**Background**

A school robotics team needs one robot a year for the FIRST Robotics Competition (FRC). It collects foam balls (150 mm, 0.23 kg) from the carpet, stores them and throws them into a raised open goal. Matches last under three minutes, indoors, with hard contact between robots. The team's sheet-metal workshop does not weld, and its filament printer takes pieces up to about 220 mm.

**Goals**

- Drive in any direction without turning first, at 4.5 m/s or more, and push until the tyres slip.
- Sweep up balls over a width of at least 480 mm, and hold at least 30.
- Throw into a goal with its rim 1.8 m above the floor, from 2 to 6 m away, while driving and whichever way the robot faces.
- Swing the aim by half a turn within 0.6 s, and throw three balls a second.
- Unfold whatever reaches outside the frame within 1 s.
- Let the drivers see from the side how full it is.
- Change battery and bumpers between matches without tools.

**Constraints**

- Frame perimeter: at most 2,794 mm. At the start, everything but the bumpers lies inside it; later, parts may reach 305 mm beyond it.
- Height: at most 762 mm at any moment.
- Mass: at most 52.2 kg without battery and bumpers.
- Padded bumpers on all four sides.
- Supply: one 12 V, 18 Ah lead battery, 181 x 77 x 167 mm and 5.8 kg, behind a 120 A main breaker; at most 40 A for each motor's branch.

**Design reasoning**

**What the rules and the goal ask**

The hardest throw is from 6 m. Leaving at 60 degrees, 1.33 m below the rim, the ball needs √(9.81 × 6² / (2 × 0.25 × (10.4 − 1.33))) = 8.8 m/s. Close in, a steep throw at about 70 degrees suits better, so the launch angle must vary. Thirty balls add 7 kg. The tightest limits are the mass and the start inside the frame.

**Moving sideways without losing grip**

A tank drive cannot move sideways. Four omni wheels set at 45 degrees can, but they give only 71% of the grip when pushing straight. I take four bought steered-wheel modules with 101.6 mm wheels, 552 mm apart. A 60 mm motor at 6,000 rpm through 6.12:1 gives 5.2 m/s. At the winding's limit, each wheel pushes 2.3 × 6.12 × 0.96⁴ / 0.0508 = 235 N. All four give 940 N, against about 720 N of grip at 73 kg with balls aboard and a friction of 1.

The frame is 686 mm square, of 50.8 x 25.4 x 2.5 mm aluminium tube riveted to a 2 mm belly pan. Module bolts run through the hollow rails in sleeves, so they do not crush them.

**Getting a wide intake back inside the frame**

The intake and the front of the hopper form one carriage, which reaches out over the bumper. On a single pivot at the lower links' axis it would have to turn 127 degrees to clear the frame's front. That would bring the top of its front wall down to 300 mm height, amid the indexer and the tower. A four-bar linkage turns the carriage only about 72 degrees while its lower links turn 121, so the wall ends above them, at 618 mm.

The deploy motor is held to 40 A in its winding: 0.58 × 90 × 0.96³ = 46 N m. An 8 kg carriage needs about 8 × 9.81 × 0.25 = 20 N m. A chain drives a 7075 hex shaft that turns both lower links.

A 51 mm roller at 3,600 rpm pinches the ball against the carpet by 23 mm. Its surface runs at 9.6 m/s, faster than the robot. A 101 mm roller then lifts the ball over the bumper. It runs at only 900 rpm, because a faster one would throw balls over the hopper's rim.

**Thirty balls into one lane**

Balls arch over a plain funnel, and a belt floor still has to narrow 620 mm to one ball. I use a 380 mm rotating disc with a cone and three rubber paddles, to the right of the frame's centre. The hopper's floor slopes 8 degrees towards it. The drive gives 0.58 × 16 × 0.96² = 8.6 N m. A paddle folds at a jammed ball with an estimated 50 N, or 3 N m at 60 mm.

From the disc, soft wheels on two shafts lift each ball round a curved ramp. The feeder's motor gives 1.5 N m at 40 A, which is 39 N at the 76 mm wheels for a ball that weighs 2.3 N.

**Aiming with a ball in the middle**

A fixed shooter would make the whole robot turn for each shot. A turret frees the drive. At the frame's centre it would split the hopper, so it stands at the rear left. Balls rise through its bore, 158 mm at the narrowest, inside a four-point bearing of 177.8 mm bore.

The ball's path rules out a slip ring in the centre. The turret therefore turns 370 degrees between stops, and a 16 mm loom winds on a drum round the bearing. A floating stop ring allows more than one turn. A 40 N spring reel takes up the slack; about 20 N in the loom costs 20 × 0.12 = 2.4 N m.

The 50:1 drive gives 900 deg/s and 0.58 × 50 × 0.96² = 27 N m. With about 0.16 kg m² (7 kg at 0.15 m), half a turn takes about 0.3 s.

**Throwing**

Two 101.6 mm wheels squeeze the ball by 25 mm against a curved hood. It leaves at about half the wheels' surface speed, so 8.8 m/s needs some 3,300 of the available 6,000 rpm. Two motors restore the 9 J of each throw.

The flywheel shaft is C45 steel. In aluminium, 0.63 kg of wheels and discs on a 291 mm span would whirl at about 5,500 rpm, inside the working range.

The hood moves the launch from 42.5 to 72.5 degrees. If it took the whole throwing force, 9 J over 0.059 m at a radius of 0.176 m, it would need 27 N m. Its drive holds 36 N m.

**One robot, so no moulds**

- Plates are laser-cut 6061. Bearing seats are bored afterwards, and holes too small for the laser are drilled.
- Bent metal pieces are 5052, with an inside radius equal to the sheet's thickness.
- Hopper walls are clear polycarbonate: flat ones are routed, folded ones are bent warm at 20 mm radius.
- Most shafts are sawn 12.7 mm hex bar, tapped in both ends. Spacer tubes and end screws clamp each stack, and the hex carries the torque.
- Covers and blocks are printed PETG. The motor stands are ASA, as they lie against warm motors.
- The feeder ramp and the loom flange exceed the printer, so they are sintered PA12. So is the hood ramp, whose slots then need no supports.
- The bumpers are plywood, foam and cloth, joined into one ring by bent brackets.

Motors, belts, bearings, wheels, electronics and most gears are bought; the turret's ring gear and the hood's racks are laser-cut.

**Power and looms**

There are 17 motors, each with its controller in its cap and a 40 A branch. An average of 120 A for 160 s takes 5.3 Ah of the battery's 18. That is a slow-discharge rating; the maker's curve for 120 A has to confirm it. Looms pass the cross rails in grommets and are tied along the intake's upper arms. The breaker's button sits behind a finger hole in the left wall.

**Building and servicing**

1. Rivet the frame, then bolt on three modules.
2. Lower the deck with indexer and tower already built on it.
3. Fit the deploy drive, the front left module and the links.
4. Add the hopper, then the tower top, turret and loom take-up.
5. Fit hatches, battery and bumper ring, and pin on the carriage, which is built on the bench.

Controller, gyro and vision computer drop out below with two hatches.

**Check against the brief**

- Any direction, 4.5 m/s: not shown yet, as 5.2 m/s is unloaded and a sag to 10.4 V takes the whole margin; to be tested on carpet, and geared faster if it falls short.
- Push until the tyres slip: met, 940 N against 720 N.
- Sweep of 480 mm: met, 540 mm of rubber.
- 30 balls: about 120 litres at 55% fill gives 37; to be tested.
- Goal from 2 to 6 m, facing any way: speed and angles suffice on paper for a standing robot, without air drag; those for throws while driving have to be worked out, and their accuracy tested.
- Half a turn in 0.6 s: met on paper, 0.3 s.
- Three balls a second: to be tested.
- Unfolding in 1 s: 121 degrees at 500 deg/s is 0.24 s, and 26 N m to spare on 8 × 0.25² = 0.5 kg m² adds 8.7 × 0.5 / 26 = 0.17 s to speed up and brake; met on paper, 0.4 s.
- Visible fill: met, clear walls.
- Changes without tools: met, with two buckled straps and a plug for the battery and four thumb screws for the bumpers. The intake must be stowed for the bumpers.
- Perimeter: met, 2,744 mm for the frame and under 2,770 mm round brackets and nuts.
- Start inside the frame: missed by 2 mm at the rear, where a 12 mm loom runs behind the corner post and has to be moved. At the front 2 mm remain. At the sides the intake's brackets and their screws reach about 13 mm beyond the rails. Whether the perimeter may be measured round them is a question for the inspectors, still unanswered; if not, they must move inboard.
- Reach: met, 297 mm over the screw heads.
- Height: met, about 730 mm at the top of the intake's swing and 610 mm with the hood up.
- Bumpers on all sides: met.
- Battery and 40 A branches: met. Main breaker: open, as the four drive motors alone can draw 160 A and the controller must limit the sum; that limit isn't in the model yet.
- Mass: to be tested. The sum of the pieces with harness and coating comes to about 51.9 kg without battery and bumpers. That leaves 0.3 kg, even with windows cut in the pan, deck and plates.

Some weak spots stay open. The turret must park facing the rear before the intake stows, so the controller has to interlock them. A target that drifts past a turret stop costs a full turn back, about half a second, longer than the gap between throws, so the aiming program must hold the feeder meanwhile. The extended intake meets obstacles before the bumper does; its sides and links have to be worked out for a hard hit. No axis has a brake; the controllers only short the windings, and if the intake still drops fast from mid-swing, its drive needs one.

design.py (build123d, millimetres) builds the pieces and their assembly, and ends with product, the parts list, where each made piece names the folder of its shop programs. Its other words: bodies: what moves as one, the first standing still; joins: how the copies of a body hold; joints: a tree, each at 0 in the pose drawn; stops: copies that meet at the end of a range; loops: pins that close a linkage; couples: gears, screws, belts and cables; followers: pushed along until they touch; rolls: how it runs on the floor; cables: drawn only; order: each copy with the way it comes from, and how far; show: about six seconds of the product at work; along: threaded on before the wire is fixed; pushed: stays until it is moved on; carries: the load of its use; yearly: how many are made in a year; spec: the ratings, loads, sizes and flows of such a product; drives: what moves each axis; tools: tool points with their payload. Part 1 of 5:

FILE: design.py
"""FRC competition robot: swerve drive, four-bar intake, rotating indexer, feeder tower and turret shooter.

+x points to the rear, the left side lies at -y, the floor at z = 0. Flat pieces are drawn in the coordinates of the
plane that they stand in: (x, y) on the chassis, (x, z) on the intake, (y, z) on the tower, (forward, z) on the shooter.
"""
import math
from collections import defaultdict
from contextlib import contextmanager
from functools import cache, partial

from build123d import *


def polar(radius, angle, centre=(0, 0)):
    return (centre[0] + radius * math.cos(math.radians(angle)), centre[1] + radius * math.sin(math.radians(angle)))


def heading(start, end):
    return math.degrees(math.atan2(end[1] - start[1], end[0] - start[0]))


def meeting(first, first_radius, second, second_radius):
    """The point at those distances from two centres, to the left of the line from the first to the second."""
    span = math.dist(first, second)
    return polar(first_radius, heading(first, second) + math.degrees(math.acos((first_radius**2 + span**2 - second_radius**2) / (2 * first_radius * span))), first)


def centres(teeth_1, teeth_2, length, pitch=5):
    """Distance between two pulleys or sprockets for a belt or chain of that many pitches."""
    free = length - (teeth_1 + teeth_2) / 2
    return pitch / 4 * (free + math.sqrt(free**2 - 2 * ((teeth_1 - teeth_2) / math.pi) ** 2))


def meshed(turn, teeth, direction, mate_teeth):
    """How the mate of a gear is turned, where it lies in that direction from it."""
    return direction + 180 + (180 - (turn - direction) * teeth) / mate_teeth


M5, M4, M3, PITCH, CORE_RUN = 5, 4, 3, {5: 0.8, 4: 0.7, 3: 0.5}, 3  # a blind hole is drilled CORE_RUN deeper than it is tapped
M5_CLEAR, M4_CLEAR, M3_CLEAR, RIVET_HOLE, CLINCH_HOLE = 5.5, 4.5, 3.4, 4.9, {M4: 5.4, M5: 6.4}
COUNTERBORE, COUNTERSINK = 8.6, 11.2  # for the heads of ISO 7380 M4 and ISO 10642 M5
TAPPING, TAPPING_PILOT, TAPPING_CLEAR = 3.5, 2.8, 3.8
TIE_HOLE, HOLE_PITCH = 5.1, 25.4  # rows of holes for cable ties
HEX, HEX_BORE = 12.7, 12.8  # 1/2 inch hex shaft, across flats
TAP_DEPTH, END_PLAY, CLAMP_GAP = 16, 0.8, 0.2  # a sawn shaft, or a turned seat, ends so far short of what its screws clamp
WASHER_D, WASHER_T = 15, 1  # ISO 7093 M5
BEARING_D, BEARING_W, FLANGE_D, FLANGE_T = 28.58, 8, 31.1, 1.6  # FR8 flanged bearing with a hex bore
PIVOT_D, PIVOT_BORE, PIVOT_W, PIVOT_FLANGE = 22.23, 9.53, 7.2, 24.6  # FR6 flanged bearing
PRESS, SLIP = 0.02, 0.03
SEAT, PIVOT_SEAT, JOURNAL = round(BEARING_D - PRESS, 2), round(PIVOT_D - PRESS / 2, 2), PIVOT_BORE - SLIP
SPACER_D, SPACER_WALL, STANDOFF, SQUARE = 19, 2, 26, 12.7
KEEPER_R, KEEPER_T, KEEPER_EAR = 19, 4, 25
BALL = 150

# ---- Motors: 60 and 44 mm brushless, with the controller in the rear cap and an 8 mm splined shaft
BIG, SMALL, MOTOR_L, CAP_L = 60, 44, 75, 20
BOLT_RADIUS = {BIG: 25.4, SMALL: 17.45}
MOTOR_RATING = {BIG: (0.77, 2.3, 6000), SMALL: (0.58, 1.7, 7500)}  # N m at 40 A, N m at the winding's limit of 120 A, free rpm
EFFICIENCY = 0.96  # of one mesh, belt, chain or planetary stage
PILOT, PILOT_HOLE, COLLAR_H, SHAFT_L = 19, 19.2, 3, 27
PINION_Z = (9, 19)  # a pinion's teeth, from the motor's face
GEARBOX_D = {BIG: 60, SMALL: 48}
# Motor, length and ratio of each planetary gearbox. The lift roller runs at 900 rpm: faster, it would throw the balls over the hopper's rim
GEARBOXES = {"Hood": (SMALL, 24, 3), "Indexer": (SMALL, 24, 4), "Deploy": (SMALL, 36, 45), "Lift": (BIG, 24, 4)}
OUTPUT_COLLAR = 6.5
STAND_D, STAND_H, STAND_FLOOR = 64, 30.6, 4

# ---- Belts (HTD 5M, 15 wide) and chain (#35): teeth of the driven wheel, of the driver (for the kicker, the driver comes first), and of the loop
BELT_PITCH, BELT_W, BELT_LAND, BELT_BACK, BELT_TOOTH = 5, 15, 0.57, 1.2, 1.9
PULLEY_L, PULLEY_HUB, PULLEY_RIM = 22, 1.5, 1
BELTS = {"Pick-up belt": (30, 18, 85), "Lift belt": (30, 18, 110), "Flywheel belt": (18, 18, 40), "Hood belt": (30, 18, 74),
         "Indexer belt": (72, 18, 150), "Feeder belt": (36, 18, 72), "Kicker belt": (30, 18, 46)}
SPAN = {belt: centres(*teeth) for belt, teeth in BELTS.items()}
CHAIN_PITCH, CHAIN, CHAIN_ROLLER, SPROCKET_T = 9.525, (22, 11, 36), 5.08, 4.3
CHAIN_INSIDE, CHAIN_PLATES, CHAIN_H = 4.8, 2.6, 9
FINE, COARSE = 25.4 / 20, 25.4 / 10  # modules of the 20 DP and 10 DP gears
BACKLASH, PINION_SHIFT = 0.12, 0.4

# ---- Frame
FRAME = 343
RAIL_W, RAIL_H, RAIL_WALL, RAIL_L = 25.4, 50.8, 2.5, 452  # 2 x 1 inch tube
RAIL_Z, PAN_T, DECK_T = 38, 2, 4
RAIL_TOP = RAIL_Z + RAIL_H
RAIL_MID = FRAME - RAIL_W / 2
DECK_TOP = RAIL_TOP + DECK_T
RAIL_BOLTS, RAIL_RIVETS, DECK_RIVETS = (189, 214), (-160, -60, 60, 160), (-60, 60)
BRACKET_RIVETS, WALL_RIVETS, SIDE_RIVET_Z = (201, 163), (85, 35), (54, 76)
CROSS_RAILS, CROSS_L = (-104, 25), 634.6
CROSS_RIVETS, CROSS_DECK_RIVETS, DECK_BOLT = (-290, -200, -10, 130, 195, 290), (-200, 290), -90
CABLE_HOLE, CABLE_HOLES, GROMMET = 35, (50, 96, 165, 250), (28, 42, 2.2)  # grommet: bore, flange, its thickness
PAN_CORNER, CRUSH_D, CRUSH_WALL, CRUSH_HOLE = 118, 10, 2, 10.2  # a sleeve carries each bolt's pull through the hollow rail
HATCHES = {"Middle hatch": ((54, -40), (256, 72), ("Vision computer", "Gyro")), "Right hatch": ((-25, 118), (546, 152), ("Controller",))}  # centre, opening, boards
HATCH_LAP, HATCH_SCREW = (16, 11), 8
# The pan and the right hatch are cut to a truss between what they carry: two corners of each bay, and the number of its diagonals
PAN_BAYS = [((-204, 204), (204, 318), 6), ((-318, -92), (-92, 12), 4), ((200, -92), (318, 12), 2), ((-204, -318), (-50, -226), 2),
            ((-318, -204), (-234, -116), 1), ((-210, -226), (-50, -116), 2), ((164, -204), (318, -116), 2)]
HATCH_BAYS, TRUSS_RIB = {"Middle hatch": [], "Right hatch": [((-298, 42), (94, 194), 4), ((118, 54), (222, 182), 1)]}, 8
DECK_OUTLINE = [(-342, -100), (-316, -100), (-316, -116), (0, -116), (5, -189), (222, -189), (232, -177), (245, -130), (316, -116), (316, -100), (342, -100),
                (342, 100), (316, 100), (316, 146), (255, 150), (204, 152), (192, 206), (147, 263), (100, 316), (100, 342), (-100, 342), (-100, 316),
                (-150, 282), (-157, 250), (-224, 162), (-240, 136), (-316, 136), (-316, 100), (-342, 100)]
DECK_WINDOWS = [[(-180, 62), (-62, 62), (-62, 175), (-140, 235), (-185, 170)], [(-110, 245), (-50, 205), (40, 205), (100, 245), (45, 290), (-60, 290)],
                [(80, 55), (170, 55), (172, 160), (128, 218), (80, 180)], [(262, 72), (292, 72), (292, 134), (262, 134)], [(196, 50), (226, 50), (226, 116), (196, 116)],
                [(-305, -104), (-262, -104), (-262, -50), (-220, -50), (-182, -104), (-142, -104), (-142, 12), (-305, 12)],
                [(-104, -70), (-70, -104), (-28, -104), (-28, -64), (5, -64), (5, 2), (-104, 2)], [(42, -177), (198, -177), (198, 26), (42, 26)],
                [(235, -104), (272, -104), (305, -82), (305, 8), (235, 8)]]

# ---- Electrics on the pan: centre, size, and the two screws from the centre
BOARDS = {"Power hub": ((-122, -174), (225, 108, 36), (100, -42)), "Controller": ((170, 118), (143, 146, 30), (60, 60)),
          "Vision computer": ((130, -40), (90, 62, 24), (36, 22)), "Gyro": ((-45, -40), (45, 45, 13), (16, 16))}
RADIO_AT, RADIO, RADIO_SCREW = (312, 95, 135), (105, 66, 28), 35  # on edge, against two posts
BATTERY_AT, BATTERY = (62.5, -273.5), (181, 77, 167)  # 12 V 18 Ah lead block
CRADLE_END, CRADLE_SIDE, CRADLE_H, CRADLE_SCREW, CRADLE_PLAY = 8, 3.7, 152, 25, 0.5
CRADLE_CHEEK = (48, 44)  # low, so that the battery is lifted and tilted out over the bumper
STRAP_W, STRAP_T, STRAP_SLOT, STRAP_AT = 25, 1.5, (28, 3), 27  # two straps run across the battery, and keep it from toppling
BREAKER_AT, BREAKER, BREAKER_FLANGE, BREAKER_SCREW, FINGER_HOLE = (-92, 185), (48, 72, 30), 8, (16, 28), 36  # behind the left wall
PLUG_AT, PLUG, PLUG_NOSE, PLUG_SCREWS = (-272, 236), (37, 48, 16), 15, (9, 28)  # the battery's connector, on the divider

# ---- Bumpers
BUMPER, BUMPER_Z, BUMPER_H = 432, 93, 116
BOARD_IN, BOARD_T, CLOTH_T, CLOTH_LAP, FOAM_R, BOARD_R = 352.5, 18, 0.4, 14, 6, 1.5
# Plywood backing brings the boards to 0.5 from the frame, past the rivets and the intake's brackets: length, thickness, lower edge, places along the side
BACKING = {"Bumper strip": (540, 9, 52, [0]), "Bumper block": (40, 9, 52, [-125, 125, 205, 250]), "Bumper shim": (40, 4, 92, [-280])}
BACKING_H = 44
CORNER_T, CORNER_FROM, CORNER_TO, CORNER_FOOT, CORNER_CLEAR = 3, 286, 344, 50, 56  # the corner brackets join the boards into one ring
CORNER_SCREWS = [(294, 57), (314, 73), (334, 57)]  # along the side, height
STAPLES = (-260, 0, 260)

# ---- Swerve module, a bought kit, about its steering axis; the frame's corner lies at -x, -y
MODULE_INSET = 67
WHEEL_AT = FRAME - MODULE_INSET
WHEEL_R, WHEEL_W, TREAD_T, AXLE_D = 50.8, 38, 5, 9.5
STEER_BEARING = (80, 100, 10)
MODULE_PLATE_T, MOTOR_PLATE_Z, COVER_TOP, COVER_WALL, COVER_SKIN = 6, 122, 160, 2.4, 4
STEER_LEVEL, CROSS_LEVEL, TOP_LEVEL = (100, 108), (110, 118), tuple(MOTOR_PLATE_Z + z for z in PINION_Z)
DRIVE_TEETH, CROSS_TEETH, BEVEL_TEETH = (14, 47, 40), (28, 20), (15, 45)
STEER_TEETH, RING_TEETH = (10, 48), (16, 88)
DRIVE_RATIO = DRIVE_TEETH[2] / DRIVE_TEETH[0] * CROSS_TEETH[1] / CROSS_TEETH[0] * BEVEL_TEETH[1] / BEVEL_TEETH[0]
STEER_RATIO = STEER_TEETH[1] / STEER_TEETH[0] * RING_TEETH[1] / RING_TEETH[0]
DRIVE_LINE, STEER_LINE, STEER_MOTOR_LINE = -5, 70, 140
DRIVE_IDLER = polar(FINE * sum(DRIVE_TEETH[1:]) / 2, DRIVE_LINE)
DRIVE_MOTOR = polar(FINE * sum(DRIVE_TEETH[:2]) / 2, DRIVE_LINE, DRIVE_IDLER)
STEER_IDLER = polar(FINE * sum(RING_TEETH) / 2, STEER_LINE)
STEER_MOTOR = polar(FINE * sum(STEER_TEETH) / 2, STEER_MOTOR_LINE, STEER_IDLER)
BEVEL_OFFSET, PIN_D, RUNNING = FINE * sum(CROSS_TEETH) / 2, 8, 0.06
MODULE_BOLTS = [p for bolt in RAIL_BOLTS for p in ((WHEEL_AT - bolt, WHEEL_AT - RAIL_MID), (WHEEL_AT - RAIL_MID, WHEEL_AT - bolt))]
MODULE_BASE = [(-67, -67), (100, -67), (100, -41), (59, -41), (59, 46), (30, 76), (20, 76), (8, 59), (-41, 59), (-41, 100), (-67, 100)]
MODULE_OUTLINE = [(-67, -67), (75, -67), (126, -36), (126, 12), (24, 114), (-36, 114), (-67, 75)]
MODULE_POSTS = [(-45, -45), (45, -54), (51, 42), (-54, 45)]
MODULE_WINDOWS, MODULE_TOP = [[(-52, -30), (-20, -18), (-20, 20), (-52, 32)]], MOTOR_PLATE_Z + MODULE_PLATE_T
COVER_SCREWS, COVER_FLOOR = [(115, -8), (20, 104)], 3
THUMB_SCREW, THUMB_HOLE, THUMB_L = (-56, -56), 6.5, 80  # it draws the bumper's corner bracket up against the module
LEAD_EYES, LEAD_EXIT = [(30, 30), (50, 50)], (69, 69)  # they carry the encoder's lead high over the gears
ENCODER_D, ENCODER_T, ENCODER_EAR = 28, 8, 18
EYE_Z = COVER_TOP - COVER_SKIN - ENCODER_T / 2
CORNERS = {"front left": ((-WHEEL_AT, -WHEEL_AT), 0), "rear left": ((WHEEL_AT, -WHEEL_AT), 90),
           "rear right": ((WHEEL_AT, WHEEL_AT), 180), "front right": ((-WHEEL_AT, WHEEL_AT), 270)}

# ---- On the rear modules' covers, in the module's coordinates: camera pedestals (place, way of looking), shield, post
PEDESTALS = {"rear left": [((-41, 14), 180)], "rear right": [((14, -21), 270), ((-9, 48), 180)]}
PEDESTAL_BASE, PEDESTAL_SCREW, PEDESTAL_H, PEDESTAL_NECK = (34, 60, 5), 25, 66, (10, 30)
CAMERA_Z, CAMERA_TILT, CAMERA, CAMERA_SCREW, PAD_T = 86, 20, (40, 40, 12), 13, 5
SHIELD_AT, SHIELD, SHIELD_T, SHIELD_RETURN, SHIELD_FOOT = (-39, -44), (90, 145, 146), 3, 18, 15
SHIELD_SCREWS, SHIELD_WINDOW = [(-47, v) for v in (-29, 11, 51)], (62, 36, 34, 100)  # window: top and bottom width, height, middle
POST_ON_MODULE, POST_W, POST_WALL = (3, -44), 25.4, 2.5  # a tube that stands on the module's motor plate, through the cover
POST_PLUG, POST_FOOT, POST_CAP, POST_SCREW = 20, 54, 36, 10  # a plug in each end, and its cross screws from its inner end

# ---- Intake: a four-bar linkage, in (x, z)
LOWER_PIVOT, UPPER_PIVOT, UPPER_PIN, LOWER_PIN = (-302, 218), (-222, 228), (-424, 375), (-513, 212)
STOW = 120.9  # travel of the lower links, until the left side rests on the tower's top
LINK_HUB = 20  # the upper arms rest on it when the intake is out
HEX_HUB_D, HEX_HUB_L, HEX_HUB_SCREWS = 38, 12, 14  # screwed inside each lower link, it shares the cross shaft's torque
LIFT_AT, LIFT_D, PICK_AT, PICK_D = (-400, 220), 101, (-598, 152), 51
ROLLER_MOTOR = meeting(PICK_AT, SPAN["Pick-up belt"], LIFT_AT, SPAN["Lift belt"])
SIDE_IN, SIDE_T, LINK_GAP, LINK_T, PLATE_T, WALL_T, THIN_T = 315, 6, 8, 6, 5, 3, 2
SIDE_OUT = SIDE_IN + SIDE_T
LINK_IN = SIDE_OUT + LINK_GAP
PIN_SHOULDER, PIN_SHOULDER_D = LINK_GAP + LINK_T + FLANGE_T - PIVOT_W, 13
ROLLER_END = SIDE_OUT + FLANGE_T - BEARING_W - PULLEY_L
SLEEVE_T, SLEEVE_L, PLUG_FLANGE, PLUG_L, PLUG_SCREW = 1.5, 540, 3, 22, 9
TUBE_WALL = {PICK_D: 1.5, LIFT_D: 2}  # the pick-up tube is aluminium, and a bush steadies the shaft in its middle: they whirl at 2.5 times their 3600 rpm
BUSH_BORE, BUSH_PLAY = 14.9, 0.2  # round the hex shaft's corners, and in the tube
SLEEVE_WALL = 2  # the hose is stretched 1 mm and bonded all over: at full speed it pulls on the bond with 8 kPa
TUBE_L = 2 * (ROLLER_END - PLUG_FLANGE)
NOSE, CARRIAGE_BACK, CARRIAGE_TOP, FRONT_WALL_Z = -637, -352, 522, 232
# Two bars lead the ball up between pick-up roller and bumper; stowed, they and their lobes lie inside the frame
SCOOP_AT, SCOOP_D, SCOOP_LOBE = (-466, 59), 19, 12
UPPER_SCOOP_AT, UPPER_SCOOP_LOBE, BUMPER_NOTCH = (-447, 108), 9, (-428, 158, 12)
NOSE_R, PICK_KEEPER, LOOM_AT = 35, 130, (-452, 420)
RIM_ROD, RIM_ROD_DROOP, RIM_ROD_FLARE = 4, 11, 10  # the left rod is bent outward, to pass the tower's top when the intake is stowed
BELT_GUARD_OUTLINE = [(-566, 186), (-566, 112), (-462, 112), (-462, 186), (-456, 232), (-436, 266), (-436, 278), (-548, 320), (-572, 244)]  # in the flat
BELT_GUARD_FOLD, BELT_GUARD_RAMP, BELT_GUARD_POSTS, SPANNER_HOLE = 186, 18, [(-552, 222), (-472, 203), (-520, 270)], 20
BLOCK, BLOCK_L, BLOCK_HOLES = 12, 40, (14, 6)  # corner block: the holes of its two faces are staggered
BLOCK_Z, BRACE_Z, BRACE_LEG, BRACE_H, BRACE_HOLES = (251, 480), 512, 62, 16, (28, 52)
DEFLECTOR_W, DEFLECTOR_TOP, DEFLECTOR_SCREWS = 560, 388, (-255, -85, 85, 255)
DEFLECTOR_LEGS, DEFLECTOR_BENDS = (28, 82, 88, 52), (66, -84, 18)  # along the sheet, from the top down
BEND_R, BEND_K, ROLL_R = 2, 0.38, 20
BRACKET_OUTLINE = [(-218, 48, 6), (-156, 48, 6), (-160, 86, 10), (*UPPER_PIVOT, 24), (*LOWER_PIVOT, 31), (-332, 138, 10)]
BRACKET_WINDOWS = [[(-330, 175), (-280, 183), (-290, 188), (-327, 190)], [(-332, 164), (-334, 132), (-284, 171)],
                   [(-318, 126), (-272, 96), (-272, 162)], [(-260, 162), (-260, 96), (-202, 98)], [(-248, 168), (-188, 104), (-170, 104), (-194, 171)],
                   [(-248, 182), (-199, 183), (-209, 208), (-232, 206)], [(-264, 192), (-246, 212), (-246, 226), (-268, 224)],
                   [(-272, 233), (-242, 235), (-240, 243), (-277, 242)]]
BRACKET_RING = (22, 12)
ARM_OUTLINE = [(*UPPER_PIN, 28), (-352, 274, -14), (-330, LOWER_PIVOT[1] + LINK_HUB + 8, 8), (-286, LOWER_PIVOT[1] + LINK_HUB - 40, -40),
               (*UPPER_PIVOT, 22), (-232, 282, -30), (-274, 320, 12)]
ARM_WINDOW = [(-328, 284), (-273, 258), (-271, 312)]
ARM_LOOM, ARM_TIE_HOLE, ARM_TIE_IN, ARM_TIES, TIE_W, TIE_T = 12, 6, 10, (40, 90, 140), 3.6, 1  # the loom is tied on the arm's upper edge, 5 clear of the hopper's wall
LINK_OUTLINE = [(*LOWER_PIN, 24), (-410, 330, 168), (*LOWER_PIVOT, LINK_HUB), (-408, 330, -130)]
DEPLOY_LINE, DEPLOY_RIVETS = -72, (-302, -252)
DEPLOY_MOTOR = polar(centres(*CHAIN, CHAIN_PITCH), DEPLOY_LINE, LOWER_PIVOT)
DEPLOY_Y = CROSS_RAILS[0] - RAIL_W / 2

# ---- Hopper
WALL_TOP, WALL_FRONT, LEFT_WALL_END, RIGHT_WALL_END, WALL_FOOT = 546, -256, -30, 156, (100, 42, 126)
WALL_NOTCH = [(WALL_FRONT, 262), (-192, 262), (-146, WALL_FOOT[2]), (-WALL_FOOT[0], WALL_FOOT[2]), (-WALL_FOOT[0], WALL_FOOT[1])]
DIVIDER_X, DIVIDER_END, DIVIDER_Z, DIVIDER_BLOCKS = -55, -112, (195, 330), (185, 235)
DIVIDER_STEP = (-306, 160, 258)  # outside this y it is low, for the stowed intake
# The floor falls all the way from the lift roller to the indexer, over the cross shaft; beside the divider it falls to the right
FLOOR_T, FLOOR_FRONT, FLOOR_HALF, FLOOR_FOOT, FLOOR_SLOPES, VALLEY_AT = 4, -330, 310, (-110, 204), (8, 5), (-20, -50)  # foot: x, z; valley: in the flat
FLOOR_POST_AT, FLOOR_SCREW, FLOOR_BLOCK = [(-243, -70), (-243, 128)], 1, -265
CHAIN_GABLE, CHAIN_ROOM = [(26, 22), (42, 9), (44, 0)], [(24, 20), (40, 8), (42, 0)]  # radius and half width of the chain's cover, from which a ball rolls off
CHAIN_SLOT, CHAIN_EAR, CHAIN_EAR_T = (150, 40), (20, 27), 2
RING_SHIELD_Y, RING_SHIELD_LEGS, RING_SHIELD_TOP, RING_SHIELD_BEND = (54, 143), (30, 92), 318, 28  # it sheds the balls off the ring's end
REAR_CORNER, REAR_ANGLE, REAR_X, REAR_END, REAR_Z = (160, FRAME + WALL_T), 67, 236.65, 24, (204, 365)
REAR_POSTS, REAR_SCREW_Z = (62, 135), (225, 308)
GUSSET, GUSSET_HOLES = (68, 74), [(18, 40), (44, 11)]
LAMP_ALONG, LAMP_OUT, LAMP_Z, LAMP_D, LAMP_HOLE, LAMP_BRACKET = 68, 38, 465, 44, 22.5, (40, 60, 5)  # 22 mm panel lamp
LAMP_SCREW_Z, LENS_THREAD = (415, 440), 36

# ---- Indexer
ROTOR_AT, ROTOR_R, ROTOR_Z, RING_R, RING_Z, RING_ARC = (-10, 118), 190, 98, (196, 220), 197, (-5, 275)
POST_CIRCLE, RING_POSTS, WALL_POSTS = RING_R[0] + SQUARE / 2, (5, 40, 68, 112, 172, 200, 236, 270), (5, 68, 172, 270)
WALL_ARC, WALL_SCREW_Z = (0, 274), 170
CONE_R, CONE_TOP_R, CONE_H, CONE_RIM, CONE_SCREWS, CONE_RIBS = 56, 14, 89, 4, 40, 6
ROTOR_WINDOW, ROTOR_WINDOWS = [(90, -3), (178, -18), (178, 18), (90, 3)], 24  # narrow, so that the balls roll over them
PADDLE_R, PADDLE_T, PADDLE_GAP, PADDLES = 60, 8, 55, 3  # of soft rubber: a paddle folds back at a jammed ball with some 50 N
INDEXER_LINE, INDEXER_POSTS = 185, [polar(71, a, ROTOR_AT) for a in (5, 110, 260)]
INDEXER_MOTOR = polar(SPAN["Indexer belt"], INDEXER_LINE, ROTOR_AT)
INDEXER_PLATE_Z = RAIL_TOP - STANDOFF - PLATE_T

# ---- Feeder tower, in (y, z)
TURRET_AT, TOWER_GAP, TOWER_TOP, TOP_T = (120, -127), 174, 335, 6
TOWER_X = (TURRET_AT[0] - TOWER_GAP / 2, TURRET_AT[0] + TOWER_GAP / 2)
FEEDER_AT, FEEDER_WHEEL, KICKER_WHEEL, SOFT_W = (-18, 260), 76.2, 50.8, 25.4
FEEDER_LINE, KICKER_LINE = -96, 120
FEEDER_MOTOR, KICKER_AT = polar(SPAN["Feeder belt"], FEEDER_LINE, FEEDER_AT), polar(SPAN["Kicker belt"], KICKER_LINE, FEEDER_AT)
BAR_H, TOWER_BAR, TOWER_BAR_UP, TOWER_BAR_SIDE = 19, 100, (-35, 0, 35), (-18, 18)
TOWER_BAR_Y, THIRD_BAR_Y = (y - TOWER_BAR_UP[2] for y in CROSS_RAILS)  # each foot bar has its last hole over a cross rail
TOWER_LEFT, TIE_Z, TIE_SCREWS = -225, (185, 288), (-62, 62)
TIE_Y = TOWER_LEFT + SQUARE / 2
TOWER_BACK = [(-208, TOWER_TOP), (-208, 300), (TOWER_LEFT, 298), (TOWER_LEFT, 170), (-185, 166), (-185, DECK_TOP)]
TOWER_WINDOWS = [[(-186, 312), (-186, 262), (-120, 312)], [(-180, 250), (-132, 232), (-88, 296), (-104, 308)],
                 [(-184, 238), (-176, 186), (-138, 220)], [(-166, 178), (-118, 140), (-84, 140), (-128, 212)], [(-118, 220), (-76, 152), (-52, 214), (-78, 280)]]
FENCE = [(-72, DECK_TOP), (-72, 104), (62, 104), (62, 200), (16, 290), (16, TOWER_TOP)]
FENCE_WINDOW, TOWER_RIGHT = [(-52, 122), (46, 122), (46, 196), (-34, 206)], 22
RAMP_AT, RAMP_R, RAMP_T, RAMP_FOOT, RAMP_TOP, RAMP_BOSS = (-23, 265), 170, 5, 254, TOWER_TOP - 2, 6
RAMP_SCREWS = [polar(RAMP_R + 8, 232, RAMP_AT), polar(RAMP_R + 8, 195, RAMP_AT), (RAMP_AT[0] - RAMP_R - 8, 282)]
BELT_COVER_LEGS, BELT_COVER_H = [(-62, 258), (11, 298)], 50
SIDE_PLATE_WINDOWS = [[(128, 200), (198, 200), (163, 232)], [(128, 274), (163, 243), (198, 274)], [(170, 238), (202, 209), (202, 266)],
                      [(124, 209), (156, 238), (124, 266)], [(42, 195), (112, 195), (112, 210), (42, 210)]]
TOP_OUTLINE = [(10, 24), (-20, -50), (-20, -200), (28, -280), (112, -280), (130, -324), (190, -336), (236, -330), (336, -290), (336, -256),
               (272, -218), (272, -95), (310, -66), (278, -4), (252, 20), (252, 143), (237.5, 143), (237.5, 20), (222, 20), (218, 24)]
TOP_WINDOWS = [[(-6, -190), (22, -236), (10, -180), (4, -110), (-6, -110)], [(248, -232), (268, -232), (300, -272), (262, -280)],
               [(42, 0), (42, -62), (78, -36), (114, -27), (114, 0)], [(198, 0), (126, 0), (126, -27), (162, -36), (198, -62)],
               [(42, -192), (42, -254), (136, -254), (136, -228), (114, -227), (78, -218)], [(-8, -98), (20, -80), (20, 12), (16, 12), (-8, -52)],
               [(220, -78), (246, -78), (234, -24), (246, 6), (220, 6)]]  # under the turret
POST_AT = (WHEEL_AT - POST_ON_MODULE[1], POST_ON_MODULE[0] - WHEEL_AT)
LIGHTS, LIGHT, LIGHT_SCREW = [((92, -268), 0), ((261, -157), 90), ((145, 14), 180)], (100, 12, 10), 40

# ---- Turret
TOP_Z = TOWER_TOP + TOP_T
TURRET_BEARING, TURRET_BORE, HUB_SHOULDER, HUB_SCREWS = (177.8, 196.85, 9.5), 160, (183, 6), 84.5  # 7 inch four-point bearing
HUB_SEAT, RING_SEAT = TURRET_BEARING[0] - 2 * SLIP, TURRET_BEARING[1] + 4 * SLIP  # both rings are clamped
BEARING_TOP = TOP_Z + HUB_SHOULDER[1] + TURRET_BEARING[2]
INNER_CLAMP_T, OUTER_CLAMP, LIP_D, RING_GEAR_T, RING_RECESS = 8, (222, 12), 191.6, 6, 2
RING_GEAR_Z = BEARING_TOP - TURRET_BEARING[2] + RING_RECESS - RING_GEAR_T
# The turret's stop: a ring floats in the outer clamp, with a key that slides in a notch there and meets a lug on the inner clamp; it so allows more than one turn
STOP_RING_D, STOP_RING_T, STOP_PLAY, STOP_KEY, STOP_KEY_R = 200, 8, 0.3, 12, 98
LUG_HALF, LUG_R = 8, 94.8  # degrees from the lug's middle to the key's, where they meet
RING_SCREWS = [polar(104.5, angle) for angle in (40, 90, 135, 225, 270, 320)]
TURRET_TEETH, TURRET_STAGE, TURRET_LINE = (14, 100), (10, 70), -66
TURRET_PINION = polar(COARSE * sum(TURRET_TEETH) / 2, TURRET_LINE, TURRET_AT)
TURRET_MOTOR = polar(FINE * (sum(TURRET_STAGE) / 2 + PINION_SHIFT), TURRET_LINE, TURRET_PINION)  # the wheel is a plain one, and only the pinion is shifted
GEARBOX_POSTS, GEARBOX_Z = [(233, -266), (140, -299), (229, -316)], TOWER_TOP - STANDOFF - PLATE_T
TURRET_PINION_L = RING_GEAR_Z + RING_GEAR_T - TOP_Z - FLANGE_T
SENSOR_POSTS, SENSOR_LINE, SENSOR_SCREW, MAGNET_AT = [(198, -324), (254, -296)], -52, 196, 150
DISC_R, DISC_Z = 160, BEARING_TOP + OUTER_CLAMP[1]
DISC_TOP = DISC_Z + TOP_T
DISC_WINDOWS, FLYWHEEL_WINDOW = ((122, 148, 141, 169), (109, 148, 186, 224)), (92, 148, 32)  # the loom rises through the second
LOOM_TIES = [polar(154, angle) for angle in (204, 212)]
AIM, TURRET_RANGE = 262, (-267, 103)  # the range lies 185 to each side of straight ahead
KEY_TRAVEL, NOTCH_LINE = LUG_HALF + (TURRET_RANGE[1] - TURRET_RANGE[0] - 360) / 2, 180
LUG_LINE = AIM + sum(TURRET_RANGE) / 2 + NOTCH_LINE + 180

# ---- The shooter's loom winds on the outer clamp, above a flange that covers the gear's teeth. It runs through the fairlead, under a shoe and over a saddle,
# to which it is tied
LOOM_D, LOOM_PLAY = 16, 1  # three 7 mm leads in a sleeve
LOOM_BEND = 3 * LOOM_D
LOOM_FLANGE_R, LOOM_FLANGE_T, LOOM_FLANGE_GAP = 133, 1.6, 0.9
FAIRLEAD_LINE, FAIRLEAD_BODY, FAIRLEAD_EYE_Z, FAIRLEAD_SCREW, HORN_T = 28, (-26, 14, 32), 19, 24, 5  # body: from, to, half its width
FAIRLEAD_AT, FAIRLEAD_ROOF = polar(182, FAIRLEAD_LINE, TURRET_AT), (-12, 26, 32)  # it steps up beyond the turret plate's rim: where, from, to
GUTTER_W, GUTTER_T = 22, 4
SADDLE_AT, SADDLE_SCREW_Z, SADDLE_WEB = (265, 158, 315), (280, 295), 5
SHOE_AT, SHOE_TURN, SHOE_ARC, SHOE_EYE, SHOE_LUG, SHOE_WAY, SHOE_RANGE = (275, 87, 232), 12, (205, 335), 10, 4.5, (0, -0.24, 1), (-76, 114)
REEL_AT, REEL, REEL_SCREW = (279, 105), (26, 60, 44), 22

# ---- Shooter, in (forward, z) about the turret's axis
CHEEK_IN, HOOD_IN = 143, 80
FLYWHEEL_AT, FLYWHEEL_D, INERTIA_DISC = (115, 424), 101.6, (80, 4)
SHOOTER_LINE, SHOOTER_BOLTS, SHOOTER_RING = 84, 60, (-30, 30, 60, 90, 120)  # so set, the motors' caps stay clear of the flattest shot
SHOOTER_MOTOR = polar(SPAN["Flywheel belt"], SHOOTER_LINE, FLYWHEEL_AT)
HOOD_MODULE, HOOD_TEETH, HOOD_LINE, HOOD_MOTOR_LINE = 2, (16, 222), 155, 254
HOOD_RANGE = (-10, 20)  # the ball leaves 72.5 to 42.5 degrees above level
HOOD_PINION_R = HOOD_MODULE * sum(HOOD_TEETH) / 2
HOOD_PINION = polar(HOOD_PINION_R, HOOD_LINE, FLYWHEEL_AT)
HOOD_MOTOR = polar(SPAN["Hood belt"], HOOD_MOTOR_LINE, HOOD_PINION)
HOOD_MOTOR_POSTS, HOOD_MOTOR_T = [(-67, 402), (-87, 461)], 4  # on this plate the heads of the motor's screws stay clear of the pulley
HOOD_ARC, HOOD_BAND, HOOD_RACK_FROM, HOOD_ARM, HOOD_HUB = (142, 181), 172, 143, (174, 22), 21
HOOD_R, HOOD_RAMP_T, HOOD_RAMP_FROM, HOOD_SLOT, ROLLER_SLOT_TO, GUIDE_FROM = 176, 14, 150, 54, 161, 179
HOOD_LUG = (4 - HOOD_IN, -30, HOOD_PINION_R + 3)  # from, to, reach: it meets the pinion shaft's spacer before the racks run out
HOOD_LUG_FROM = HOOD_LINE + HOOD_RANGE[1] + math.degrees(math.asin(SPACER_D / 2 / HOOD_PINION_R))
HOOD_EXIT = 152.5  # the roller touches the ball last
HOOD_ROLLER, HOOD_TIE = polar(200, HOOD_EXIT, FLYWHEEL_AT), polar(206, 172, FLYWHEEL_AT)
HOOD_RAMP_SCREWS = [polar(HOOD_R + HOOD_RAMP_T / 2, a, FLYWHEEL_AT) for a in (163, 170.5, 178)]
CHEEK_KEEPER, HOOD_KEEPER = -88, 248
CHEEK_SCOOP, CHEEK_RIB = (14, 565, 100), 10
CHEEK_OUTLINE = [(-62, DISC_TOP + 4, 4), (88, DISC_TOP + 4, 4), (120, 420, 26), (153, 470, 8), (153, 505, 8), (121, 481, 32),
                 (*CHEEK_SCOOP[:2], -CHEEK_SCOOP[2]), (*HOOD_PINION, 20)]
CHEEK_WINDOWS = [[(-84, 469), (-10, 469), (-88, 530)], [(-82, 453), (-56, 400), (0, 453)], [(-46, 394), (7, 394), (7, 444)],
                 [(17, 394), (70, 394), (17, 443)], [(24, 449), (84, 396), (90, 449)]]
CHEEK_BAR, CHEEK_BAR_AT = 150, 13
CHEEK_BAR_SIDE, CHEEK_BAR_UP = [HOLE_PITCH * (k - 2.5) for k in range(6)], (-2 * HOLE_PITCH, 0, 2 * HOLE_PITCH)
GUIDE_W, GUIDE_FLOOR, GUIDE_SCREWS = 46, 14, [(-88, -14), (-88, 14)]
GUIDE_BACK = [(-80, 407), (-98, 405), (-116, DISC_TOP)]  # a buttress under the hood tie's swing
GUARD_AT, GUARD_TOP, GUARD_LEGS, GUARD_BENDS, GUARD_FLANGE, GUARD_SCREWS = 166, 517, (50, 46, 46), (23, -51), 22, [(154, 481), (154, 505)]
GUARD_WAIST, GUARD_FOOT, GUARD_NOTCH = 70, 54, (64, 30, 24)
GUARD_WINDOWS = [[(70, -8), (122, -8), (90, -24), (58, -20)], [(128, -16), (128, -42), (96, -42), (100, -29)], [(50, -27), (88, -32), (86, -42), (36, -42)],
                 [(86, -58), (118, -58), (72, -84), (64, -84)], [(44, -58), (76, -58), (56, -82), (44, -78)], [(6, -58), (36, -58), (36, -88), (22, -88)],
                 [(34, -104), (58, -104), (46, -134), (34, -134)], [(4, -104), (26, -104), (26, -134), (4, -134)]]
GUARD_MIDDLE_WINDOWS = [[(-34, -31), (34, -31), (24, -42), (-24, -42)], [(0, -64), (-14, -88), (14, -88)]]

# ---- Spacer tubes on the hex shafts
HOOD_BEARING = HOOD_IN + PLATE_T + FLANGE_T
CHEEK_BEARING = CHEEK_IN + PLATE_T + FLANGE_T
FEEDER_BEARING = TOWER_GAP / 2 + PLATE_T + FLANGE_T
CROSS_BEARING = FRAME + PLATE_T + FLANGE_T
DEPLOY_BEARING = DEPLOY_Y - PLATE_T - FLANGE_T
SPACERS = {"Cheek spacer": CHEEK_BEARING - BEARING_W - HOOD_BEARING,
           "Flywheel spacer": HOOD_BEARING - BEARING_W - SOFT_W - INERTIA_DISC[1],
           "Hood roller spacer": HOOD_BEARING - BEARING_W - SOFT_W,
           "Pinion spacer": 2 * (HOOD_BEARING - BEARING_W),
           "Hood pulley spacer": CHEEK_BEARING - BEARING_W - HOOD_BEARING - PULLEY_L,
           "Pulley spacer": PULLEY_L,
           "Wheel spacer": 30,
           "Feeder spacer": FEEDER_BEARING - BEARING_W - SOFT_W - 30 / 2,
           "Kicker spacer": FEEDER_BEARING - BEARING_W - SOFT_W / 2,
           "Rotor spacer": ROTOR_Z - DECK_TOP - FLANGE_T,
           "Paddle spacer": PADDLE_GAP,
           "Link spacer": CROSS_BEARING - BEARING_W - LINK_IN - LINK_T,
           "Left cross spacer": LINK_IN - HEX_HUB_L + DEPLOY_BEARING - PULLEY_L,
           "Right cross spacer": LINK_IN - HEX_HUB_L - DEPLOY_BEARING - BEARING_W}
INDEXER_FOOT, INDEXER_TOP = INDEXER_PLATE_Z - FLANGE_T, ROTOR_Z + WALL_T + CONE_H + PADDLES * (PADDLE_GAP + PADDLE_T)
SHAFTS = {"Cross shaft": 2 * CROSS_BEARING, "Roller shaft": 2 * (SIDE_OUT + FLANGE_T), "Indexer shaft": INDEXER_TOP - INDEXER_FOOT,
          "Feeder shaft": 2 * (FEEDER_BEARING + PULLEY_L), "Turret shaft": TOP_Z + TURRET_PINION_L - GEARBOX_Z + 2 * FLANGE_T,
          "Flywheel shaft": 2 * (CHEEK_BEARING + PULLEY_L), "Hood pinion shaft": 2 * CHEEK_BEARING, "Hood roller shaft": 2 * HOOD_BEARING}


# ======== Outlines and features that many pieces share

BOTTOM = (Align.CENTER, Align.CENTER, Align.MIN)


def loop(runs):
    """A face from runs of one point, or of three points on an arc, joined by straight lines."""
    edges = []
    for run, following in zip(runs, runs[1:] + runs[:1]):
        if len(run) == 3:
            edges.append(Edge.make_three_point_arc(*run))
        if math.dist(run[-1], following[0]) > 1e-6:
            edges.append(Edge.make_line(run[-1], following[0]))
    face = Face(Wire(edges))
    return face if face.normal_at().Z > 0 else -face


def arc(centre, radius, start, end):
    return [polar(radius, angle, centre) for angle in (start, (start + end) / 2, end)]


def contour(circles):
    """The outline that runs anticlockwise round circles (x, y, r): a negative r is a hollow, 0 a sharp corner."""
    outward = [heading(a, b) - math.degrees(math.acos((a[2] - b[2]) / math.dist(a[:2], b[:2]))) for a, b in zip(circles, circles[1:] + circles[:1])]
    runs = []
    for (x, y, r), start, end in zip(circles, outward[-1:] + outward, outward):
        sweep = (end - start) % 360 if r > 0 else -((start - end) % 360)
        runs.append(arc((x, y), r, start, start + sweep) if r else [(x, y)])
    return loop(runs)


def rounded(corners, radius):
    """A polygon with round corners; a corner (x, y, r) has a radius of its own."""
    runs = []
    for before, corner, after in zip(corners[-1:] + corners, corners, corners[1:] + corners[:1]):
        arrive = heading(before, corner)
        turn = (heading(corner, after) - arrive + 180) % 360 - 180
        slope = math.tan(math.radians(abs(turn) / 2))
        room = 0.45 * min(math.dist(before[:2], corner[:2]), math.dist(corner[:2], after[:2]))
        r = min(corner[2] if len(corner) > 2 else radius, room / slope) if slope > 1e-6 else 0
        side = math.copysign(90, turn)
        centre = polar(r, arrive + side, polar(-r * slope, arrive, corner))
        runs.append(arc(centre, r, arrive - side, arrive - side + turn) if r else [corner[:2]])
    return loop(runs)


def sector(centre, inner, outer, start, end):
    return loop([arc(centre, outer, start, end), arc(centre, inner, end, start)])


def circle_of(radius, count, start=0, centre=(0, 0)):
    return [polar(radius, start + 360 * k / count, centre) for k in range(count)]


def row(start, end):
    """Holes on the inch pitch, centred between two points."""
    count = int(math.dist(start, end) / HOLE_PITCH)
    spare = (math.dist(start, end) - count * HOLE_PITCH) / 2
    return [polar(spare + k * HOLE_PITCH, heading(start, end), start) for k in range(count + 1)]


def holes(diameter, points):
    with Locations(*points):
        Circle(diameter / 2, mode=Mode.SUBTRACT)


def windows(polygons, radius=3):
    add([rounded(corners, radius) for corners in polygons], mode=Mode.SUBTRACT)


def truss(bays):
    """Cuts each bay into triangular windows, between ribs that zigzag along x."""
    for (left, low), (right, high), diagonals in bays:
        nodes = [(left, high), *[(left + (right - left) * k / diagonals, (low, high)[k % 2]) for k in range(diagonals + 1)], (right, (high, low)[diagonals % 2])]
        frames = [Wire.make_polygon(corners) for corners in zip(nodes, nodes[1:], nodes[2:])]
        windows([[(corner.X, corner.Y) for corner in frame.offset_2d(-TRUSS_RIB / 2).vertices()] for frame in frames], 4)


def hexagon(flats=HEX_BORE, mode=Mode.SUBTRACT):
    RegularPolygon(flats / 2, 6, major_radius=False, mode=mode)


def spline(play=0.0):
    """The motors' 8 mm spline of 15 teeth."""
    return loop([[polar((3.5 if k % 2 else 4) + play, 12 * k)] for k in range(30)])


def disc(diameter, low, high, points=((0, 0),), mode=Mode.ADD):
    with Locations(*[(*point, low) for point in points]):
        Cylinder(diameter / 2, high - low, align=BOTTOM, mode=mode)


def bore(diameter, low, high, points=((0, 0),)):
    disc(diameter, low, high, points, Mode.SUBTRACT)


def layer(face, low, high, mode=Mode.ADD):
    extrude(face.moved(Location((0, 0, low))), high - low, dir=(0, 0, 1), mode=mode)


def cross_holes(diameter, way, points, depth=80):
    """Holes along a direction, each centred on its point."""
    with Locations(*[Plane(point, z_dir=way).location for point in points]):
        Cylinder(diameter / 2, depth, mode=Mode.SUBTRACT)


def blind_tap(size, depth, place):
    with Locations(place):
        Cylinder(size / 2, depth, align=BOTTOM, mode=Mode.SUBTRACT)
        Cylinder((size - PITCH[size]) / 2, depth + CORE_RUN, align=BOTTOM, mode=Mode.SUBTRACT)


def end_taps(length):
    """A tapped M5 hole in each end of a bar that stands on z = 0."""
    if length < 2.5 * TAP_DEPTH:
        return bore(M5, 0, length)
    for z, way in ((0, 1), (length, -1)):
        blind_tap(M5, TAP_DEPTH, Plane((0, 0, z), z_dir=(0, 0, way)).location)


def tooth_runs(module, teeth, angles, shift=0.0, centre=(0, 0)):
    """Flanks of 20 degree involute teeth at those angles."""
    pitch, pressure = module * teeth / 2, math.radians(20)
    base, root, tip = pitch * math.cos(pressure), pitch + module * (shift - 1.25), pitch + module * (shift + 0.95)
    thickness = module * (math.pi / 2 + 2 * shift * math.tan(pressure)) - BACKLASH * module

    def half(radius):
        angle = math.acos(min(base / radius, 1))
        return math.degrees(thickness / (2 * pitch) + math.tan(pressure) - pressure - math.tan(angle) + angle)

    foot = max(base, root)
    radii = (foot, (foot + tip) / 2, tip)
    runs = []
    for angle in angles:
        rise, fall = ([polar(r, angle + side * half(r), centre) for r in radii[::-side]] for side in (-1, 1))
        runs += [rise, fall] if foot == root else [[polar(root, angle - half(foot), centre)], rise, fall, [polar(root, angle + half(foot), centre)]]
    return runs


def gear(module, teeth, shift=0.0):
    return loop(tooth_runs(module, teeth, [360 * k / teeth for k in range(teeth)], shift))


def pitch_radius(teeth, pitch=BELT_PITCH):
    return teeth * pitch / (2 * math.pi)


def on_loop(teeth, pitch, s, out):
    """The point that lies s along a belt or chain, from the far side of its first wheel, and out from its pitch line."""
    r1, r2, span = pitch_radius(teeth[0], pitch), pitch_radius(teeth[1], pitch), centres(*teeth, pitch)
    leave = math.acos((r1 - r2) / span)
    wrap, run, s = r1 * (math.pi - leave), span * math.sin(leave), s % (teeth[2] * pitch)
    side, s = (1, s) if s <= teeth[2] * pitch / 2 else (-1, teeth[2] * pitch - s)
    if s < wrap:
        x, y = polar(r1 + out, 180 - math.degrees(s / r1))
    elif s < wrap + run:
        x, y = polar(s - wrap, math.degrees(leave) - 90, polar(r1 + out, math.degrees(leave)))
    else:
        x, y = polar(r2 + out, math.degrees(leave - (s - wrap - run) / r2), (span, 0))
    return x, side * y


def band(teeth, pitch, out):
    return contour([(0, 0, pitch_radius(teeth[0], pitch) + out), (centres(*teeth, pitch), 0, pitch_radius(teeth[1], pitch) + out)])


def motor_bolts(size, centre, turn, count=2):
    return [polar(BOLT_RADIUS[size], turn + angle, centre) for angle in ((0, 180) if count == 2 else (90, 180, 270))]


def motor_holes(size, centre, turn):
    holes(PILOT_HOLE, [centre])
    holes(M5_CLEAR, motor_bolts(size, centre, turn))


def allowance(angle, radius, thickness):
    return math.radians(abs(angle)) * (radius + (BEND_K if radius <= thickness else 0.5) * thickness)


def fold(bend, thickness):
    """Axis of a bend (point on its line, direction away from the base, angle, inside radius), and where it takes the flap beyond it."""
    point, away, angle, radius = bend
    width = allowance(angle, radius, thickness)
    start = Vector(*polar(-width / 2, away, point), thickness + radius if angle > 0 else -radius)
    along = Vector(*polar(1, away - math.copysign(90, angle)))
    return Axis(start, along), Location(start) * Location((0, 0, 0), along, abs(angle)) * Location(-start - Vector(*polar(width, away)))


def flap(bends, thickness):
    """Where the last of a row of bends, listed from the base outward, takes its flap."""
    return math.prod((fold(bend, thickness)[1] for bend in bends), start=Location())


def folded(blank, thickness, bends):
    """The flats and bends of a sheet, its bends listed from the free edges inward."""
    stay, parts = Solid.extrude(blank.face(), (0, 0, thickness)), []
    for bend in bends:
        point, away, angle, radius = bend
        axis, move = fold(bend, thickness)
        start, end = (Plane((*polar(k * allowance(angle, radius, thickness) / 2, away, point), 0), z_dir=(*polar(1, away), 0)) for k in (-1, 1))
        beyond, stay = stay.split(end, Keep.TOP), stay.split(start, Keep.BOTTOM)
        edge = stay.faces().sort_by(Axis(start.origin, start.z_dir))[-1]
        parts = [(part.moved(move) if (spot - end.origin).dot(end.z_dir) > 0 else part, spot) for part, spot in parts]
        parts += [(beyond.moved(move), beyond.center()), (Solid.revolve(edge, abs(angle), axis), beyond.center())]
    return [stay, *(part for part, _ in parts)]


# ======== Hole patterns and bends that two pieces share

SIDES = (0, 90, 180, 270)


def round_frame(along, sides=SIDES):
    """Points on the rails' middle lines; side 0 is the right rail."""
    return [polar(s, side, polar(RAIL_MID, side + 90)) for side in sides for s in along]


def both_ways(values):
    return [sign * value for value in values for sign in (-1, 1)]


def shifted(centre, offset):
    return [(centre[0] + sign * offset[0], centre[1] + sign * offset[1]) for sign in (-1, 1)]


PAN_RIVETS = round_frame(RAIL_RIVETS) + [(x, y) for y in CROSS_RAILS for x in CROSS_RIVETS]
DECK_HOLES = round_frame(DECK_RIVETS, (0, 90, 270)) + [(x, y) for y in CROSS_RAILS for x in CROSS_DECK_RIVETS]
BOARD_SCREWS = {name: shifted(centre, offset) for name, (centre, _, offset) in BOARDS.items()}
HATCH_SCREWS = {name: [(x + u, y + v) for u in both_ways([length / 2 + HATCH_SCREW]) for v in both_ways([width / 3])] for name, ((x, y), (length, width), _) in HATCHES.items()}
FRAME_BOLTS = round_frame(both_ways(RAIL_BOLTS))
FAIRLEAD_SCREWS = circle_of(FAIRLEAD_SCREW, 2, FAIRLEAD_LINE + 90, FAIRLEAD_AT)
PLUG_HOLES = [(PLUG_AT[0], PLUG_AT[1] + z) for z in PLUG_SCREWS]
CRADLE_SCREWS = [point for end in shifted(BATTERY_AT, ((BATTERY[0] + CRADLE_END) / 2, 0)) for point in shifted(end, (0, CRADLE_SCREW))]
REEL_SCREWS = shifted(REEL_AT, (0, REEL_SCREW))
RADIO_POSTS = shifted((RADIO_AT[0] - SQUARE / 2, RADIO_AT[1]), (0, RADIO_SCREW))
RING_POST_AT = {angle: polar(POST_CIRCLE, angle, ROTOR_AT) for angle in RING_POSTS}
REAR_POST_AT = [(REAR_X + SQUARE / 2, y) for y in REAR_POSTS]
TOWER_BAR_X = (TOWER_X[0] - PLATE_T - SQUARE / 2, TOWER_X[1] + PLATE_T + SQUARE / 2)
FOOT_BARS = [(TOWER_BAR_X[0], TOWER_BAR_Y), (TOWER_BAR_X[1], TOWER_BAR_Y), (TOWER_BAR_X[1], THIRD_BAR_Y)]
TOWER_FOOT_SCREWS = [(x, y + s) for x, y in FOOT_BARS for s in TOWER_BAR_UP[:2]]
TOWER_BOLTS = [(x, y + TOWER_BAR_UP[2]) for x, y in FOOT_BARS]
DECK_BOLTS = [(DECK_BOLT, CROSS_RAILS[0]), (DECK_BOLT, CROSS_RAILS[1]), (TOWER_BAR_X[0], CROSS_RAILS[1])]  # into clinch nuts, where no rivet gun reaches
THIRD_BAR_SCREWS = [(THIRD_BAR_Y + y, DECK_TOP + BAR_H / 2) for y in TOWER_BAR_SIDE]
TOWER_TOP_SCREWS = [(x, TOWER_BAR_Y + y) for x in TOWER_BAR_X for y in TOWER_BAR_UP[::2]]
TOWER_BAR_SCREWS = [(TOWER_BAR_Y + y, z) for y in TOWER_BAR_SIDE for z in (DECK_TOP + BAR_H / 2, TOWER_TOP - BAR_H / 2)]
TOWER_TIES = [(TIE_Y, z) for z in TIE_Z]
SIDE_PLATE_SCREWS = [(TURRET_AT[0] + x, z) for x in TIE_SCREWS for z in TIE_Z]
POST_SCREW_Z = (MODULE_TOP + POST_FOOT - POST_SCREW, TOWER_TOP - POST_CAP + POST_SCREW)
LIGHT_SCREWS = [polar(s, turn, centre) for centre, turn in LIGHTS for s in both_ways([LIGHT_SCREW])]
SENSOR_AT = polar(SENSOR_SCREW, SENSOR_LINE, TURRET_AT)
PEDESTAL_SCREWS = [polar(s, turn + 90, centre) for row_ in PEDESTALS.values() for centre, turn in row_ for s in both_ways([PEDESTAL_SCREW])]
CHEEK_SCREWS = [(CHEEK_BAR_AT + a, DISC_TOP + BAR_H / 2) for a in CHEEK_BAR_SIDE]
CHEEK_SPARE_HOLES = [(a + HOLE_PITCH / 2, z) for a, z in CHEEK_SCREWS[:-1]]

CHEEK_BAR_SCREWS = [(CHEEK_BAR_AT + a, side) for a in CHEEK_BAR_UP for side in both_ways([CHEEK_IN - SQUARE / 2])]
BRACKET_HOLES = [(-x, z) for x in BRACKET_RIVETS for z in SIDE_RIVET_Z]
DEPLOY_HOLES = [(x, z) for x in DEPLOY_RIVETS for z in SIDE_RIVET_Z]
ROLLERS = {"Pick-up": (PICK_AT, PICK_D, PICK_KEEPER, 1), "Lift": (LIFT_AT, LIFT_D, 0, -1)}  # axis, size, turn of the keepers, driven side
FRONT_IN = NOSE + WALL_T
SIDE_BLOCK_HOLES = [(FRONT_IN + BLOCK / 2, z + dz) for z in BLOCK_Z for dz in both_ways(BLOCK_HOLES[:1])] + [(FRONT_IN + s, BRACE_Z) for s in BRACE_HOLES]
FRONT_BLOCK_HOLES = [(y, z + dz) for y in both_ways([SIDE_IN - BLOCK / 2]) for z in BLOCK_Z for dz in both_ways(BLOCK_HOLES[1:])]
FRONT_BLOCK_HOLES += [(y, BRACE_Z) for y in both_ways([SIDE_IN - s for s in BRACE_HOLES])]
LEFT_BLOCK_HOLES = [(DIVIDER_X + WALL_T + BLOCK / 2, z + dz) for z in DIVIDER_BLOCKS for dz in both_ways(BLOCK_HOLES[1:])]

CORNER_LINE = BOARD_IN - 2 * CORNER_T + allowance(90, CORNER_T, CORNER_T) / 2
CORNER_FOLDS = [((CORNER_LINE, 0), 0, -90, CORNER_T), ((0, CORNER_LINE), 90, -90, CORNER_T)]
CORNER_NUT = (WHEEL_AT - THUMB_SCREW[0], WHEEL_AT - THUMB_SCREW[1])

DEFLECTOR_FOLDS = [((sum(DEFLECTOR_LEGS[:k + 1]), 0), 0, angle, BEND_R) for k, angle in enumerate(DEFLECTOR_BENDS)]
DEFLECTOR_PLACE = Plane((FRONT_IN, 0, DEFLECTOR_TOP), x_dir=(0, 0, -1), z_dir=(1, 0, 0)).location
DEFLECTOR_HOLES = (10, sum(DEFLECTOR_LEGS) - 10)
DEFLECTOR_FOOT = DEFLECTOR_PLACE * flap(DEFLECTOR_FOLDS, THIN_T) * Pos(DEFLECTOR_HOLES[1], 0, 0)
TIE_BAR_AT = tuple((DEFLECTOR_FOOT * Pos(0, 0, -HEX / 2)).position)[::2]
CARRIAGE_BARS = (TIE_BAR_AT, SCOOP_AT, UPPER_SCOOP_AT)

ARM_EDGE = heading(UPPER_PIN, ARM_OUTLINE[-1]) - math.degrees(math.asin((ARM_OUTLINE[0][2] - ARM_OUTLINE[-1][2]) / math.dist(UPPER_PIN, ARM_OUTLINE[-1][:2])))


def on_arm(s, out):
    """So far along the upper arm's upper edge, and out from it."""
    return polar(s, ARM_EDGE, polar(ARM_OUTLINE[0][2] + out, ARM_EDGE + 90, UPPER_PIN))


BELT_GUARD_FOLDS = [((0, BELT_GUARD_FOLD), 270, BELT_GUARD_RAMP, BEND_R)]

FLOOR_PLACE = Pos(FLOOR_FOOT[0], 0, FLOOR_FOOT[1]) * Rot(0, FLOOR_SLOPES[0], 0)
SIDE_NORMAL = Plane(Rot(0, -FLOOR_SLOPES[0], 0) * Rot(-FLOOR_SLOPES[1], 0, 0)).z_dir  # of the flap beside the divider, in the flat
VALLEY_LINE = heading((0, 0), (-SIDE_NORMAL.X, -SIDE_NORMAL.Y))
FLOOR_FOLDS = [(VALLEY_AT, VALLEY_LINE, math.degrees(math.acos(SIDE_NORMAL.Z)), ROLL_R)]
FLOOR_RISE = FLOOR_PLACE * flap(FLOOR_FOLDS, FLOOR_T)


def above(at, sheet):
    """The point of a sloping sheet's underside over (x, y)."""
    return Plane(sheet).intersect(Axis((*at, 0), (0, 0, 1)))


def in_flat(spot, sheet):
    return tuple(Plane(sheet).to_local_coords(spot))[:2]


FLOOR_BLOCK_PLACE = Pos(above((DIVIDER_X - BLOCK / 2, FLOOR_BLOCK), FLOOR_RISE)) * Rot(-FLOOR_SLOPES[1], 0, 0)
FLOOR_SCREWS = [above((x + FLOOR_SCREW, y), FLOOR_PLACE) for x, y in FLOOR_POST_AT]
CHAIN_AT = Plane(FLOOR_PLACE).to_local_coords(Vector(LOWER_PIVOT[0], DEPLOY_BEARING - PULLEY_L / 2, LOWER_PIVOT[1]))  # the cross shaft's sprocket, from the floor's underside
CHAIN_COVER_SCREWS = shifted((CHAIN_AT.X + CHAIN_EAR[0], CHAIN_AT.Y), (0, CHAIN_EAR[1]))
RING_SHIELD_FOLDS = [((0, -RING_SHIELD_LEGS[0]), 270, -RING_SHIELD_BEND, ROLL_R)]
DIVIDER_HOLES = [(BLOCK / 2 - FRAME, z + dz) for z in DIVIDER_BLOCKS for dz in both_ways(BLOCK_HOLES[:1])]
DIVIDER_FLOOR_HOLES = [tuple((FLOOR_BLOCK_PLACE * Pos(0, y, -BLOCK / 2)).position)[1:] for y in both_ways(BLOCK_HOLES[1:])]

REAR_RUN = (REAR_X - REAR_CORNER[0]) / math.cos(math.radians(REAR_ANGLE))  # the tall part of the rear wall, from the corner to the bend
REAR_SETBACK = (ROLL_R + THIN_T) * math.tan(math.radians(90 - REAR_ANGLE) / 2)
REAR_ROLL = allowance(90 - REAR_ANGLE, ROLL_R, THIN_T)
REAR_FOLDS = [((polar(REAR_RUN, -REAR_ANGLE, REAR_CORNER)[1] - REAR_SETBACK + REAR_ROLL / 2, 0), 0, REAR_ANGLE - 90, ROLL_R)]
REAR_TIP = REAR_FOLDS[0][0][0] + REAR_ROLL / 2 + REAR_RUN - REAR_SETBACK  # the corner, in the flat
GUSSET_FOLDS = [((0, 0), 180, -REAR_ANGLE, BEND_R)]
GUSSET_SETBACK = BEND_R * math.tan(math.radians(REAR_ANGLE) / 2) - allowance(REAR_ANGLE, BEND_R, THIN_T) / 2
GUSSET_SCREWS = [(s + GUSSET_SETBACK, REAR_Z[0] + z) for s, z in GUSSET_HOLES]  # from the corner, on either wall

GUARD_CORNER = CHEEK_IN + PLATE_T - BEND_R + allowance(90, BEND_R, THIN_T) / 2
GUARD_FOLDS = [((0, -sum(GUARD_LEGS[:2])), 270, GUARD_BENDS[1], BEND_R), ((0, -GUARD_LEGS[0]), 270, GUARD_BENDS[0], BEND_R),
               ((GUARD_CORNER, 0), 0, -90, BEND_R), ((-GUARD_CORNER, 0), 180, -90, BEND_R)]
HOOD_PINION_TURN = heading(HOOD_PINION, HOOD_MOTOR) + 180
